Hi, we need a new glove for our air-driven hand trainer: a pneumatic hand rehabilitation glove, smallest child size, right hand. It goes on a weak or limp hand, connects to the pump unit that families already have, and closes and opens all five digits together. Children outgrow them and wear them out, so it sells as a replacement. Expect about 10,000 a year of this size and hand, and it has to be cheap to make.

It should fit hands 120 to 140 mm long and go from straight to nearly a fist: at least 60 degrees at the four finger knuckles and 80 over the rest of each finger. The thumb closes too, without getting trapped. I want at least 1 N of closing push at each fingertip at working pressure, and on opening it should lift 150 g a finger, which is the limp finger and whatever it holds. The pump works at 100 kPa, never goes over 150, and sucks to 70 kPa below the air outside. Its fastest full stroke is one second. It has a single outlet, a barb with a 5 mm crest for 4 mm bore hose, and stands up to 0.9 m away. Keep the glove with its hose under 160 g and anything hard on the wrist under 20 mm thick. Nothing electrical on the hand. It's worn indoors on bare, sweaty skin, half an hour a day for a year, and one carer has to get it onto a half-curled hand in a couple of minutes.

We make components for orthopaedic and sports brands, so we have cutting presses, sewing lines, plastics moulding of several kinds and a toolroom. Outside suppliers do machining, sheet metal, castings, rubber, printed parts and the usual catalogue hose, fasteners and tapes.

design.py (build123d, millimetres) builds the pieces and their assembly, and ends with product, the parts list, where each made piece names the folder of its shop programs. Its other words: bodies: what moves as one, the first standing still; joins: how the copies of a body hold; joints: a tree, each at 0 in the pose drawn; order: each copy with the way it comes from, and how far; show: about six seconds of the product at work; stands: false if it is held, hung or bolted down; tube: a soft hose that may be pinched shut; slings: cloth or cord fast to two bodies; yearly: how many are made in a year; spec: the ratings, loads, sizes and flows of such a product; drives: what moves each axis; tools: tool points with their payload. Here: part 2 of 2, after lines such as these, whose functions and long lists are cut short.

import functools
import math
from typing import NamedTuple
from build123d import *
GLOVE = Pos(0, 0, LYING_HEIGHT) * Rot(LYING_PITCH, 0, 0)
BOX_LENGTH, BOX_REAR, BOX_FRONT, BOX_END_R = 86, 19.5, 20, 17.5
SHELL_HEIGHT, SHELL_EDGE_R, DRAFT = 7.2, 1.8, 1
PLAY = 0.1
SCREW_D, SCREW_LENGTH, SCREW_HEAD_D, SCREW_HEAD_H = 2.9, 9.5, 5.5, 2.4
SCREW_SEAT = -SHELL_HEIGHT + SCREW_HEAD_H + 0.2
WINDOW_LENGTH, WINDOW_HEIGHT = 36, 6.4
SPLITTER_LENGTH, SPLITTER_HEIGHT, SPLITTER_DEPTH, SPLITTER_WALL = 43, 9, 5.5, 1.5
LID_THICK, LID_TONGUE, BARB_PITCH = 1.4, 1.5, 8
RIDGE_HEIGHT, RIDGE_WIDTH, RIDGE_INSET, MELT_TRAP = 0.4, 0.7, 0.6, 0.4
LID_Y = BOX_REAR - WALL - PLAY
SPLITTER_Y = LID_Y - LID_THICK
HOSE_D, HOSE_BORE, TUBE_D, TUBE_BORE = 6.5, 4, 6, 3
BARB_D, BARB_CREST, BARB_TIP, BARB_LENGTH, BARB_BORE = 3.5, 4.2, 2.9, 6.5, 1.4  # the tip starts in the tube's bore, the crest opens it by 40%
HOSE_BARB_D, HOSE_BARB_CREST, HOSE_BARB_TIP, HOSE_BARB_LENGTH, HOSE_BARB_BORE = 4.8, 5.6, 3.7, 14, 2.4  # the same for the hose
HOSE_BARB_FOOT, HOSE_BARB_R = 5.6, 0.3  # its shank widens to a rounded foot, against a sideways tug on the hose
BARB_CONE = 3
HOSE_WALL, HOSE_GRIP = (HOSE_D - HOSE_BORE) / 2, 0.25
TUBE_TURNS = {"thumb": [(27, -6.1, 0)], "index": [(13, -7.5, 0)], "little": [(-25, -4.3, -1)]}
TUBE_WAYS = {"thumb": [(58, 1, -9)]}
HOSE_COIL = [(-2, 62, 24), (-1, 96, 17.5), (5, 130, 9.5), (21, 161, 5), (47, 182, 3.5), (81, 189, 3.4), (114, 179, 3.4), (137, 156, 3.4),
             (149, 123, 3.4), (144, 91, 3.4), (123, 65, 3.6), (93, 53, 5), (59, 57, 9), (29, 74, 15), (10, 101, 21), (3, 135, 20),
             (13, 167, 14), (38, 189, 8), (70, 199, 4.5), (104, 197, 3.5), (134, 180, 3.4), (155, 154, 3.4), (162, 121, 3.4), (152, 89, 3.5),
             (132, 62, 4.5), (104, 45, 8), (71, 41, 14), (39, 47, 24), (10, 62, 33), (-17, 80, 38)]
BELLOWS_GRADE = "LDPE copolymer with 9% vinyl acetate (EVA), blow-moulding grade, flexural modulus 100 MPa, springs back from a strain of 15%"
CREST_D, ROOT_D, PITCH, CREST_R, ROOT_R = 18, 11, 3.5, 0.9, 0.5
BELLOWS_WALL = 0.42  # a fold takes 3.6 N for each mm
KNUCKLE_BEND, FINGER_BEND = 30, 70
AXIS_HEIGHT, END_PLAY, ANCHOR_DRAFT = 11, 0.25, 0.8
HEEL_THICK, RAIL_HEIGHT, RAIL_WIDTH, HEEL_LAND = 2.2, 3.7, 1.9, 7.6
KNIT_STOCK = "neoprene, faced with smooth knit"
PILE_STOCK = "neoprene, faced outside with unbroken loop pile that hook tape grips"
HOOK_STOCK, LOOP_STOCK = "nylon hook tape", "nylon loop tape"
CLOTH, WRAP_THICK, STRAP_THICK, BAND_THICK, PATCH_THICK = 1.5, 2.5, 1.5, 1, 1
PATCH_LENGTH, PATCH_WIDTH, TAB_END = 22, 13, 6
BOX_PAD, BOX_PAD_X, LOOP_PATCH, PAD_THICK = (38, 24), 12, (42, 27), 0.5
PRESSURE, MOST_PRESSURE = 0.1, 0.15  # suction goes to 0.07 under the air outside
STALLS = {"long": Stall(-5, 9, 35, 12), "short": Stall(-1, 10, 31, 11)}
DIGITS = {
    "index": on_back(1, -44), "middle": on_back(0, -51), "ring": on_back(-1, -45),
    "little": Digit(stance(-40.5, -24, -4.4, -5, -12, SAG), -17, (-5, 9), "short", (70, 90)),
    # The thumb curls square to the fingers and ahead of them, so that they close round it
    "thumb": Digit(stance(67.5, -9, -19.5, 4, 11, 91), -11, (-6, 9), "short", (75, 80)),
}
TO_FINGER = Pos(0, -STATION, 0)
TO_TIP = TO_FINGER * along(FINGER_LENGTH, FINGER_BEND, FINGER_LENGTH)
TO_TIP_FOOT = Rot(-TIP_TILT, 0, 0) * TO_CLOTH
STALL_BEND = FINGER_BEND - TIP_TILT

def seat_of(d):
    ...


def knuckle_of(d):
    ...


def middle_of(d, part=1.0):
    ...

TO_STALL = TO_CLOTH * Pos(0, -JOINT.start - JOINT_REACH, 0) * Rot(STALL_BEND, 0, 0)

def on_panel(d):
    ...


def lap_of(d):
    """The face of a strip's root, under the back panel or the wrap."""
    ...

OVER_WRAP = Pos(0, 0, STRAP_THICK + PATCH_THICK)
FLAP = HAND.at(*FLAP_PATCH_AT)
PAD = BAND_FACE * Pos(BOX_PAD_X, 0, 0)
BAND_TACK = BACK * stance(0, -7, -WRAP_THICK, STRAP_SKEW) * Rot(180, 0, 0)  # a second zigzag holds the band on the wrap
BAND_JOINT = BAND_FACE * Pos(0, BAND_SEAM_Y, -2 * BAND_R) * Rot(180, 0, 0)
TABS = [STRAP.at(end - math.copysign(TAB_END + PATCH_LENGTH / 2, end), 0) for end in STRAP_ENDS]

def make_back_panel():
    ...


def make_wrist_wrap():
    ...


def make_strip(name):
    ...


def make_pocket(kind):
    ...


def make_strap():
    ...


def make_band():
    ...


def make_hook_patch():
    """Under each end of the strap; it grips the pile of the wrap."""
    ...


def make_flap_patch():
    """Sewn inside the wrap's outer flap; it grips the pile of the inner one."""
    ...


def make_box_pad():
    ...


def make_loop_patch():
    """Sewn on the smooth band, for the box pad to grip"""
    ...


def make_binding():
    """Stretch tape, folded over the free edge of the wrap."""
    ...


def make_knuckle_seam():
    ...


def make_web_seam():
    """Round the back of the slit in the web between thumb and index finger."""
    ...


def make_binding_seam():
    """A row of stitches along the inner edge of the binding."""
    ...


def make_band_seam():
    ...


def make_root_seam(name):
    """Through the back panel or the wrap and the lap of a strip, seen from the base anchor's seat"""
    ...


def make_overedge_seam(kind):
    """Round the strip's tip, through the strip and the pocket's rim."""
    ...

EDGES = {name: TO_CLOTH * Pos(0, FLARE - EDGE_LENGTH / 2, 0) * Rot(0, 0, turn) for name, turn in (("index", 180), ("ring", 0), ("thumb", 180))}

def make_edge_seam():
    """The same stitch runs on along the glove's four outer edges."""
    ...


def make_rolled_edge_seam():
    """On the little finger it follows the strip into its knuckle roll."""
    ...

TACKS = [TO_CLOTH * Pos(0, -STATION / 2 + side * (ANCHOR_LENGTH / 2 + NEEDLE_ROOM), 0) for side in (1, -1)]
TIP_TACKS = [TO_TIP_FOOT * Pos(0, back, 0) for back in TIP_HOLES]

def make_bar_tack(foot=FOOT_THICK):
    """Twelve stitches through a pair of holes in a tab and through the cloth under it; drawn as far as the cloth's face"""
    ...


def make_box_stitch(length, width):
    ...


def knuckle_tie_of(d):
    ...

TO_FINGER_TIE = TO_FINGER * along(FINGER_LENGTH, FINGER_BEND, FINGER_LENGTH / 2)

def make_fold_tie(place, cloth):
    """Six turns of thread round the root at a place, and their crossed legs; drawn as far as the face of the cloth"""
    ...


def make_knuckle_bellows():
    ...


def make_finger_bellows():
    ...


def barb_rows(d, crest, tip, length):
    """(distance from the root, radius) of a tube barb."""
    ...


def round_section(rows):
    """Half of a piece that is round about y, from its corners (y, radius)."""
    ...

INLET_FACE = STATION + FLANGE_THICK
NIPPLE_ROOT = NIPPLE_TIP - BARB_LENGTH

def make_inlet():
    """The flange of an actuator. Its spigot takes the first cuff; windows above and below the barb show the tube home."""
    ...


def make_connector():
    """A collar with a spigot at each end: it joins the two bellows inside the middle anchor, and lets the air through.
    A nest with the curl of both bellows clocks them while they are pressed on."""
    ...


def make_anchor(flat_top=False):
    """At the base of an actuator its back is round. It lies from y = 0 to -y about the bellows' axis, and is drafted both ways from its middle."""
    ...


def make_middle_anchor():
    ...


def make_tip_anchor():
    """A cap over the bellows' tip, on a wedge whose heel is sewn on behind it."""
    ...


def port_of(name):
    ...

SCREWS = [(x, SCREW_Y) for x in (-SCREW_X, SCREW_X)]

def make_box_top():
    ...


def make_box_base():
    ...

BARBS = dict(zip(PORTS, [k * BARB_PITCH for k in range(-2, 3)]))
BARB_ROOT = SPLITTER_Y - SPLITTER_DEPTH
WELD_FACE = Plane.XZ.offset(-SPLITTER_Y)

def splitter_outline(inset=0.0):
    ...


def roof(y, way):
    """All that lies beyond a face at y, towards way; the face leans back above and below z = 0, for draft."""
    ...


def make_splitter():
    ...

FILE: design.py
def make_splitter_lid(welded=True):
    """Shuts the splitter; its plate fills the window in the rear wall and carries the hose barb.
    It is moulded with a ridge, which the ultrasonic weld melts into a bead round its tongue."""
    rows = [(BOX_REAR + s, r) for s, r in barb_rows(HOSE_BARB_D, HOSE_BARB_CREST, HOSE_BARB_TIP, HOSE_BARB_LENGTH)]
    tip = rows[-1][0]
    with BuildPart() as lid:
        with BuildSketch(WELD_FACE):
            SlotOverall(SPLITTER_LENGTH, SPLITTER_HEIGHT)
        extrude(amount=-LID_THICK)
        add(roof(LID_Y, 1), mode=Mode.SUBTRACT)
        with BuildSketch(WELD_FACE):
            SlotOverall(WINDOW_LENGTH, WINDOW_HEIGHT)
        extrude(amount=SPLITTER_Y - BOX_REAR)
        add(roof(BOX_REAR, 1), mode=Mode.SUBTRACT)
        revolve(round_section([(LID_Y, 0), *[(y, HOSE_BARB_FOOT / 2) for y in (LID_Y, BOX_REAR + 2 * HOSE_BARB_R)], *rows[1:], (tip, 0)]), Axis.Y)
        fillet(lid.edges(Select.NEW), HOSE_BARB_R)
        with BuildSketch(WELD_FACE):  # tongue that locates it for the weld
            add(splitter_outline(SPLITTER_WALL + PLAY / 2))
        extrude(amount=LID_TONGUE, taper=3)
        if welded:
            with BuildSketch(WELD_FACE):
                add(splitter_outline(SPLITTER_WALL - MELT_TRAP))
            extrude(amount=MELT_TRAP + PLAY, taper=45)
        else:
            with BuildSketch(WELD_FACE):
                add(splitter_outline(RIDGE_INSET - RIDGE_WIDTH / 2))
                add(splitter_outline(RIDGE_INSET + RIDGE_WIDTH / 2), mode=Mode.SUBTRACT)
            extrude(amount=RIDGE_HEIGHT, taper=35)
        with BuildSketch(WELD_FACE.offset(LID_TONGUE)):  # cored out behind the plate
            SlotOverall(WINDOW_LENGTH - 2, WINDOW_HEIGHT - 2.6)
        extrude(amount=-LID_TONGUE - LID_THICK, taper=3, mode=Mode.SUBTRACT)
        with BuildSketch(WELD_FACE):
            Circle(HOSE_BARB_BORE / 2 + 0.15)
        extrude(amount=SPLITTER_Y - tip, taper=DRAFT / 2, mode=Mode.SUBTRACT)
    return lid.part


# ---------------------------------------------------------------- air lines
def tube_along(path, d, bore):
    with BuildPart() as tube:
        with BuildSketch(Plane(path @ 0, z_dir=path % 0)):
            Circle(d / 2)
            Circle(bore / 2, mode=Mode.SUBTRACT)
        sweep(path=path)
    return tube.part


def make_tube(name):
    """From its barb on the splitter through its notch in the box to the inlet of its digit."""
    forward = Vector(0, -1, 0)
    root, inlet = Vector(BARBS[name], BARB_ROOT - PLAY, 0), knuckle_of(DIGITS[name])
    off, port = root + forward * BARB_LENGTH, Plane(port_of(name))
    on, end = ((inlet * Pos(0, y, 0)).position for y in (INLET_FACE, NIPPLE_ROOT + PLAY))
    with BuildLine() as path:
        run = Line(root, off)
        for turn in TUBE_TURNS.get(name, []):
            run = TangentArc(run @ 1, turn, tangent=run % 1)
        add(arcs_through([run @ 1, port.origin], run % 1, -port.y_dir))
        Spline(port.origin, *TUBE_WAYS.get(name, []), on, tangents=(-port.y_dir, (end - on).normalized()))
        Line(on, end)
    return tube_along(path.wire(), TUBE_D, TUBE_BORE)


def arcs_through(points, first, last):
    """A smooth run of arcs through points, two between each pair; first and last are its directions at the ends."""
    ways = [first, *[((b - a).normalized() + (c - b).normalized()).normalized() for a, b, c in zip(points, points[1:], points[2:])], last]
    edges = []
    for a, b, u, v in zip(points, points[1:], ways, ways[1:]):
        chord, bend = b - a, 2 * (1 - u.dot(v))
        reach = (math.sqrt(chord.dot(u + v) ** 2 + bend * chord.dot(chord)) - chord.dot(u + v)) / bend
        meet = (a + u * reach + b - v * reach) / 2
        edges += [Edge.make_tangent_arc(a, u, meet), Edge.make_tangent_arc(meet, (b - v * reach - meet).normalized(), b)]
    return edges


def make_hose():
    """Lies in its coil; it swells where it is pushed over the barb."""
    start, crest = BOX_REAR + PLAY, BOX_REAR + HOSE_BARB_LENGTH - BARB_CONE
    barb = [(start, HOSE_BARB_FOOT / 2), (crest - 2, HOSE_BARB_D / 2), (crest, HOSE_BARB_CREST / 2), (crest + 7, HOSE_BORE / 2 - 0.3)]
    coil = [Vector(0, crest + 9, 0), *[(GLOVE.inverse() * Pos(point)).position for point in HOSE_COIL]]
    path = Wire([Edge.make_line((0, start, 0), coil[0]), *arcs_through(coil, Vector(0, 1, 0), (coil[-1] - coil[-2] + Vector(0, 3, 0)).normalized())])
    with BuildPart() as hose:
        add(tube_along(path, HOSE_D, HOSE_BORE))
        revolve(round_section([(start, 0), *[(y, r + HOSE_WALL) for y, r in barb], (barb[-1][0], 0)]), Axis.Y)
        revolve(round_section([(start, 0), *[(y, r - HOSE_GRIP) for y, r in barb[:-1]], barb[-1], (barb[-1][0], 0)]), Axis.Y, mode=Mode.SUBTRACT)
    return hose.part


def make_screw():
    """Pan-head screw for plastics, 2.9 x 9.5, cross recess."""
    with BuildPart() as screw:
        rows = [(0, -SCREW_LENGTH), (0.3, -SCREW_LENGTH), (SCREW_D / 2, 2.3 - SCREW_LENGTH), (SCREW_D / 2, 0),
                (SCREW_HEAD_D / 2, 0), (SCREW_HEAD_D / 2, 1.4), (1.8, SCREW_HEAD_H), (0, SCREW_HEAD_H)]
        with BuildSketch(Plane.XZ):
            Polygon(*rows, align=None)
        revolve(axis=Axis.Z)
        with BuildSketch(Plane.XY.offset(SCREW_HEAD_H)):
            Rectangle(3, 0.7)
            Rectangle(0.7, 3)
        extrude(amount=-1.2, mode=Mode.SUBTRACT)
    return screw.part


if __name__ == "__main__":
    digits = list(DIGITS.values())
    seats, middles = [GLOVE * seat_of(d) for d in digits], [GLOVE * middle_of(d) for d in digits]
    tips = [place * TO_TIP for place in middles]
    stalls = {kind: [place for place, d in zip(middles, digits) if d.pocket == kind] for kind in STALLS}
    anchor, middle_anchor, tip_anchor, inlet, connector, screw = make_anchor(), make_middle_anchor(), make_tip_anchor(), make_inlet(), make_connector(), make_screw()
    long_pocket, short_pocket, long_seam, short_seam = make_pocket("long"), make_pocket("short"), make_overedge_seam("long"), make_overedge_seam("short")
    strip, root_seam, edge_seam, band_seam = make_strip("middle"), make_root_seam("middle"), make_edge_seam(), make_band_seam()
    patch, stitch, tack = make_hook_patch(), make_box_stitch(PATCH_LENGTH - 1, PATCH_WIDTH - 2), make_bar_tack()
    knuckle_tie, deep_tie = (make_fold_tie(knuckle_tie_of(DIGITS[name]), lap_of(DIGITS[name])) for name in ("middle", "thumb"))
    finger_tie, deep_tack = make_fold_tie(TO_FINGER_TIE, TO_STALL), make_bar_tack(HEEL_THICK)
    assembly = Compound(children=[
        GLOVE * make_wrist_wrap(),  # Wrist wrap-1
        GLOVE * make_back_panel(),  # Back panel-1
        GLOVE * make_binding(),  # Binding-1
        GLOVE * make_binding_seam(),  # Binding seam-1
        GLOVE * make_knuckle_seam(),  # Knuckle seam-1
        GLOVE * make_web_seam(),  # Web seam-1
        GLOVE * make_band(),  # Band-1
        *[GLOVE * place * band_seam for place in (BAND_JOINT, BAND_TACK)],  # Band seam
        GLOVE * PAD * make_loop_patch(),  # Loop patch-1
        GLOVE * PAD * Pos(0, 0, PAD_THICK) * make_box_stitch(*[size - 2 for size in LOOP_PATCH]),  # Loop stitch-1
        GLOVE * make_strap(),  # Strap-1
        *[GLOVE * tab * OVER_WRAP.inverse() * patch for tab in TABS],  # Hook patch
        *[GLOVE * tab * stitch for tab in TABS],  # Box stitch
        GLOVE * FLAP * make_flap_patch(),  # Flap patch-1
        *[place * strip for place in stalls["long"]],  # Finger strip
        middles[3] * make_strip("little"),  # Little strip-1
        middles[4] * make_strip("thumb"),  # Thumb strip-1
        *[place * root_seam for place in seats[:3]],  # Root seam
        seats[3] * make_root_seam("little"),  # Little root seam-1
        seats[4] * make_root_seam("thumb"),  # Thumb root seam-1
        *[place * tab * tack for place in seats + middles for tab in TACKS],  # Bar tack
        *[place * TIP_TACKS[1] * tack for place in tips],  # Bar tack
        *[place * TIP_TACKS[0] * deep_tack for place in tips],  # Deep bar tack
        *[place * long_pocket for place in stalls["long"]],  # Long pocket
        *[place * short_pocket for place in stalls["short"]],  # Short pocket
        *[place * long_seam for place in stalls["long"]],  # Long overedge seam
        *[place * short_seam for place in stalls["short"]],  # Short overedge seam
        *[GLOVE * middle_of(DIGITS[name]) * edge * edge_seam for name, edge in EDGES.items()],  # Strip edge seam
        middles[3] * make_rolled_edge_seam(),  # Rolled edge seam-1
        *[place * anchor for place in seats],  # Anchor
        *[place * middle_anchor for place in middles],  # Middle anchor
        *[place * tip_anchor for place in tips],  # Tip anchor
        *[GLOVE * knuckle_of(d) * inlet for d in digits],  # Inlet
        *[GLOVE * knuckle_of(d) * make_knuckle_bellows() for d in digits],  # Knuckle bellows
        *[place * TO_FINGER * connector for place in middles],  # Connector
        *[place * TO_FINGER * make_finger_bellows() for place in middles],  # Finger bellows
        *[GLOVE * knuckle_tie_of(d) * knuckle_tie for d in digits[:3]],  # Knuckle tie
        *[GLOVE * knuckle_tie_of(d) * deep_tie for d in digits[3:]],  # Deep knuckle tie
        *[place * TO_FINGER_TIE * finger_tie for place in middles],  # Finger tie
        GLOVE * make_box_base(),  # Box base-1
        GLOVE * PAD * Pos(0, 0, PAD_THICK) * make_box_pad(),  # Box pad-1
        GLOVE * make_box_top(),  # Box top-1
        *[GLOVE * Pos(x, y, SCREW_SEAT) * Rot(180, 0, 0) * screw for x, y in SCREWS],  # Screw
        GLOVE * make_splitter(),  # Splitter-1
        GLOVE * make_splitter_lid(),  # Splitter lid-1
        GLOVE * make_tube("index"),  # Index tube-1
        GLOVE * make_tube("middle"),  # Middle tube-1
        GLOVE * make_tube("ring"),  # Ring tube-1
        GLOVE * make_tube("little"),  # Little tube-1
        GLOVE * make_tube("thumb"),  # Thumb tube-1
        GLOVE * make_hose(),  # Hose-1
    ])


# ---------------------------------------------------------------- the product
def copies_of(name):
    """The copies that make up one digit."""
    k, d = list(DIGITS).index(name) + 1, DIGITS[name]
    among = [n for n in DIGITS if DIGITS[n].pocket == d.pocket].index(name) + 1
    return {"strip": f"Finger strip-{among}" if on_panel(d) else f"{name.title()} strip-1",
            "root seam": f"Root seam-{among}" if on_panel(d) else f"{name.title()} root seam-1",
            "edges": ["Rolled edge seam-1"] if name == "little" else [f"Strip edge seam-{n}" for n, digit in enumerate(EDGES, 1) if digit == name],
            "knuckle tie": f"Knuckle tie-{among}" if on_panel(d) else f"Deep knuckle tie-{among}", "finger tie": f"Finger tie-{k}",
            "pocket": f"{d.pocket.title()} pocket-{among}", "seam": f"{d.pocket.title()} overedge seam-{among}",
            "tube": f"{name.title()} tube-1", "inlet": f"Inlet-{k}", "knuckle": f"Knuckle bellows-{k}", "connector": f"Connector-{k}", "finger": f"Finger bellows-{k}",
            "base": f"Anchor-{k}", "middle": f"Middle anchor-{k}", "tip": f"Tip anchor-{k}",
            "tacks": {**{anchor: [f"Bar tack-{2 * (k + n * len(DIGITS)) - m}" for m in (1, 0)] for n, anchor in enumerate(("base", "middle"))},
                      "tip": [f"Deep bar tack-{k}", f"Bar tack-{4 * len(DIGITS) + k}"]}}


def spot(place, x=0.0, y=0.0, z=0.0):
    return [round(v, 2) for v in (GLOVE * place * Pos(x, y, z)).position]


def way(place, x, y, z):
    return [round(v, 4) for v in (GLOVE * place * Pos(x, y, z)).position - (GLOVE * place).position]


COPIES = {name: copies_of(name) for name in DIGITS}
# Thrust on the bellows' mean area, times its height over the cloth, in N m for each MPa.
# Against a held finger the tied folds leave 0.8 of it; in the fist 0.08 N m remain at working pressure. Suction, less the folds' spring, holds the straight finger with 0.08 N m.
MOMENT = 0.8 * math.pi / 4 * ((CREST_D + ROOT_D) / 2 - BELLOWS_WALL) ** 2 * (AXIS_HEIGHT + CLOTH / 2) / 1000
HINGE_DROP = 9.5  # a section bends over its whole length; it counts as one hinge at the cloth
STROKE_SECONDS = 1
bodies, joints, drives, slings, joins, flows = {"hand": []}, [], [], [], [], []
for name, d in DIGITS.items():
    c = COPIES[name]
    first, second = f"{name} first link", f"{name} second link"
    bodies[first] = [c["knuckle"], c["knuckle tie"], c["connector"], c["middle"], *c["tacks"]["middle"], *c["edges"]]
    bodies[second] = [c["finger"], c["finger tie"], c["tip"], *c["tacks"]["tip"], c["pocket"], c["seam"]]
    for joint, on, moves, place, rest, most, by in (
            (f"{name} knuckle", "hand", first, middle_of(d, 0.5) * Pos(0, 0, -HINGE_DROP), KNUCKLE_BEND, d.flexion[0], [c["inlet"], c["knuckle"]]),
            (f"{name} finger", first, second, middle_of(d) * TO_STALL, STALL_BEND, d.flexion[1], [c["connector"], c["finger"]])):
        joints.append({"name": joint, "type": "hinge", "on": on, "moves": moves, "at": spot(place), "axis": way(place, 1, 0, 0), "range": [-rest, most - rest], "flexes": by[1]})
        # The closing moment in the pose of rest; the folds' spring takes more of it towards the fist, and all ten share one line
        drives.append({"joint": joint, "by": by, "rated": round(MOMENT * PRESSURE, 2), "peak": round(MOMENT * MOST_PRESSURE, 2), "speed": most / STROKE_SECONDS})
    slings.append([c["strip"], first, second])
    under = "Back panel-1" if on_panel(d) else "Wrist wrap-1"
    joins += [[c["base"], under, "sew"], [c["strip"], under, "sew"], [c["middle"], c["strip"], "sew"], [c["tip"], c["strip"], "sew"],
              [c["pocket"], c["strip"], "sew"], [c["seam"], c["pocket"], "sew"], *[[seam, c["strip"], "sew"] for seam in (c["seam"], *c["edges"])],
              [c["root seam"], under, "sew"],
              *[join for section in ("knuckle", "finger") for join in ([c[f"{section} tie"], c[section], "tie"], [c[f"{section} tie"], c["strip"], "sew"])],
              *[[tack, c[anchor], "sew"] for anchor, tacks in c["tacks"].items() for tack in tacks],
              [c["inlet"], c["knuckle"], "press"], [c["connector"], c["knuckle"], "press"], [c["connector"], c["finger"], "press"],
              [c["base"], c["inlet"], "snap"], [c["middle"], c["connector"], "snap"], [c["tip"], c["finger"], "snap"],
              [c["tube"], c["inlet"], "press"], [c["tube"], "Splitter-1", "press"]]
    flows.append({"of": "air", "bar": MOST_PRESSURE * 10, "in": spot(Pos(0, BOX_REAR + 30, -0.7)), "out": spot(middle_of(d) * TO_TIP, y=-4), "bore": BARB_BORE - 0.2})
# The strap slides in the band. Hook and loop is opened by hand and has no join here: box pad on loop patch, flap patch and hook patches on the wrap's pile.
joins += [["Back panel-1", "Wrist wrap-1", "sew"], ["Knuckle seam-1", "Wrist wrap-1", "sew"], ["Web seam-1", "Back panel-1", "sew"],
          ["Band seam-1", "Band-1", "sew"], ["Binding-1", "Wrist wrap-1", "sew"], ["Binding seam-1", "Binding-1", "sew"],
          ["Band-1", "Wrist wrap-1", "sew"], ["Band seam-2", "Wrist wrap-1", "sew"], ["Flap patch-1", "Wrist wrap-1", "sew"],
          ["Loop patch-1", "Band-1", "sew"], ["Loop stitch-1", "Loop patch-1", "sew"],
          ["Box pad-1", "Box base-1", "glue"], ["Splitter lid-1", "Splitter-1", "weld"], ["Hose-1", "Splitter lid-1", "press"],
          *[[f"{piece}-{k}", "Strap-1", "sew"] for piece in ("Hook patch", "Box stitch") for k in (1, 2)]]


def put(*copies, on=Pos(), origin=(0, 0, 1), travel=60):
    """A step of assembly; origin is the side that the copies come from, seen from the place they go on."""
    return {"put": list(copies), "from": way(on, *origin), "travel": travel}


def sewn(*copies):
    return {"put": list(copies), "in_place": "threaded"}

order = [{"put": ["Wrist wrap-1"]}, put("Flap patch-1", on=FLAP, origin=(1, 0, 0), travel=50), {"put": ["Binding-1"], "in_place": "wound"}, sewn("Binding seam-1"),
         put("Back panel-1"), sewn("Knuckle seam-1", "Web seam-1"),
         {"group": "band", "steps": [{"put": ["Band-1"]}, put("Loop patch-1"), sewn("Loop stitch-1")]}, put("@band"), sewn("Band seam-2"), sewn("Band seam-1"),
         {"group": "strap", "steps": [{"put": ["Strap-1"]}, *[put(f"Hook patch-{k}", on=tab, origin=(0, 0, -1), travel=10) for k, tab in enumerate(TABS, 1)],
                                      sewn("Box stitch-1", "Box stitch-2")]},
         sewn("@strap")]
# The anchors are tacked to the open strip, and only then does the pocket close it.
for name in ("thumb", "index", "middle", "ring", "little"):
    c, d = COPIES[name], DIGITS[name]
    middle = middle_of(d)
    order += [{"group": f"{name} stall", "steps": [{"put": [c["strip"]]}, put(c["middle"], on=middle), put(c["tip"], on=middle * TO_STALL),
                                                   sewn(*c["tacks"]["middle"], *c["tacks"]["tip"]), put(c["pocket"], on=middle, origin=(0, 0.6, -0.8)), sewn(c["seam"], *c["edges"])]},
              put(f"@{name} stall", on=middle, origin=(0, -1, 0), travel=100), sewn(c["root seam"]),
              put(c["base"], on=seat_of(d)), sewn(*c["tacks"]["base"]),
              {"group": f"{name} actuator", "steps": [{"put": [c["knuckle"]]}, put(c["inlet"], on=d.base, origin=(0, 1, 0), travel=20),
                                                      put(c["connector"], on=middle, origin=(0, -1, 0), travel=20), put(c["finger"], on=middle, origin=(0, -1, 0), travel=20)]},
              put(f"@{name} actuator", on=middle, origin=(-1, 0, 0), travel=20), {"put": [c["knuckle tie"], c["finger tie"]], "in_place": "tied"}]
# The box is screwed shut on the bench and then pressed onto the loop patch.
order += [{"group": "air lines", "steps": [{"put": ["Splitter-1"]}, put("Splitter lid-1", origin=(0, 1, 0), travel=20),
                                           *[put(c["tube"], origin=(0, -1, 0), travel=20) for c in COPIES.values()]]},
          {"group": "box", "steps": [{"put": ["Box base-1"]}, put("@air lines"), put("Box top-1"), put("Screw-1", "Screw-2", origin=(0, 0, -1), travel=20),
                                     put("Box pad-1", origin=(0, 0, -1), travel=20)]},
          put("@box"), put("Hose-1", origin=(0, 1, 0), travel=30)]


def made(name, material, finish, **words):
    return {name: {"folder": name.lower().replace(" ", "_"), "material": material, "finish": finish, **words}}


def move(seconds, **angles):
    to = {f"{name} {joint}": angle for name, pair in angles.items() for joint, angle in zip(("knuckle", "finger"), pair)}
    return {"move": to, "seconds": seconds, "steady": True}


AT_REST = {name: (0, 0) for name in DIGITS}
OPEN = {name: (-KNUCKLE_BEND, -STALL_BEND) for name in DIGITS}
CLOSED = {name: (d.flexion[0] - KNUCKLE_BEND, d.flexion[1] - STALL_BEND) for name, d in DIGITS.items()}
BLUE, BLACK_CLOTH, BLACK, LIGHT_BLUE = "#1238a8 fabric", "#121212 fabric", "#161616 plastic", "#2f6fd0 fabric"
TUBING = {"material": "TPU", "finish": BLACK, "tube": TUBE_D}
product = {
    "name": "Pneumatic hand rehabilitation glove, child XS, right hand",
    "yearly": 10000,
    "pieces": {
        **made("Wrist wrap", "fabric", BLACK_CLOTH, grade=PILE_STOCK), **made("Loop patch", "fabric", BLACK_CLOTH, grade=LOOP_STOCK),
        **{name: made(name, "fabric", BLACK_CLOTH, grade=HOOK_STOCK)[name] for name in ("Hook patch", "Flap patch", "Box pad")},
        **{name: made(name, "fabric", BLUE, grade=KNIT_STOCK)[name]
           for name in ("Back panel", "Band", "Strap", "Finger strip", "Little strip", "Thumb strip", "Long pocket", "Short pocket")},
        **made("Anchor", "PP", BLACK), **made("Middle anchor", "PP", BLACK), **made("Tip anchor", "PP", BLACK), **made("Inlet", "PP", BLACK), **made("Connector", "PP", BLACK),
        **made("Knuckle bellows", "LDPE", BLACK, grade=BELLOWS_GRADE, flexible=True), **made("Finger bellows", "LDPE", BLACK, grade=BELLOWS_GRADE, flexible=True),
        **made("Box base", "ABS", BLACK), **made("Box top", "ABS", "#2c2c2e plastic"), **made("Splitter", "ABS", BLACK), **made("Splitter lid", "ABS", BLACK, set=True),
        "Screw": {"bought": "TAPPING 2.9x9.5", "finish": "zinc steel"},
        "Hose": {"bought": "soft polyurethane air hose 6.5 x 4, 1.05 m", **TUBING, "tube": HOSE_D},
        **{f"{name.title()} tube": {"bought": f"soft polyurethane air tube 6 x 3, cut for the {name} digit", **TUBING} for name in DIGITS},
        "Binding": {"bought": "stretch binding tape 16 mm", "material": "fabric", "finish": "#1e1e1e fabric"},
        "Knuckle seam": {"bought": "polyester sewing thread, zigzag stitch", "material": "fabric", "finish": LIGHT_BLUE},
        "Web seam": {"bought": "polyester sewing thread, close zigzag stitch", "material": "fabric", "finish": LIGHT_BLUE},
        "Root seam": {"bought": "polyester sewing thread, zigzag stitch through a lap", "material": "fabric", "finish": BLUE},
        **{f"{name.title()} root seam": {"bought": f"polyester sewing thread, close zigzag stitch through the lap of the {name} strip", "material": "fabric", "finish": LIGHT_BLUE}
           for name in ("little", "thumb")},
        **{name: {"bought": f"polyester sewing thread, six turns as a {name.lower()}", "material": "fabric", "finish": BLACK_CLOTH} for name in ("Knuckle tie", "Deep knuckle tie", "Finger tie")},
        "Loop stitch": {"bought": "polyester sewing thread, edge stitch", "material": "fabric", "finish": BLACK_CLOTH},
        "Rolled edge seam": {"bought": "polyester sewing thread, overedge stitch round a roll", "material": "fabric", "finish": LIGHT_BLUE},
        "Band seam": {"bought": "polyester sewing thread, short zigzag stitch", "material": "fabric", "finish": "#12306e fabric"},
        "Long overedge seam": {"bought": "polyester sewing thread, overedge stitch, long", "material": "fabric", "finish": LIGHT_BLUE},
        "Short overedge seam": {"bought": "polyester sewing thread, overedge stitch, short", "material": "fabric", "finish": LIGHT_BLUE},
        "Strip edge seam": {"bought": "polyester sewing thread, overedge stitch on one layer", "material": "fabric", "finish": LIGHT_BLUE},
        "Binding seam": {"bought": "polyester sewing thread, lock stitch", "material": "fabric", "finish": BLACK_CLOTH},
        "Bar tack": {"bought": "polyester sewing thread, bar tack", "material": "fabric", "finish": BLACK_CLOTH},
        "Deep bar tack": {"bought": "polyester sewing thread, bar tack through a heel", "material": "fabric", "finish": BLACK_CLOTH},
        "Box stitch": {"bought": "polyester sewing thread, box stitch", "material": "fabric", "finish": "#12306e fabric"},
    },
    "bodies": bodies, "joins": joins, "joints": joints, "drives": drives, "slings": slings, "order": order,
    "tools": [{"on": COPIES[name]["tip"], "at": spot(middle_of(d) * TO_TIP * TO_TIP_FOOT), "payload_kg": 0.15} for name, d in DIGITS.items()],
    "show": [move(0.8, **OPEN), move(0.8, **AT_REST), move(0.8, **CLOSED), move(0.6, **AT_REST), move(0.8, **OPEN), move(0.8, **AT_REST), move(0.8, **CLOSED), move(0.6, **AT_REST)],
    "stands": False,  # it is worn
    "spec": {"grams": 120,
             "flows": flows,
             "loads": [{"in": copy, "bar": MOST_PRESSURE * 10} for copy in ("Splitter-1", "Knuckle bellows-1", "Finger bellows-1")]},
}
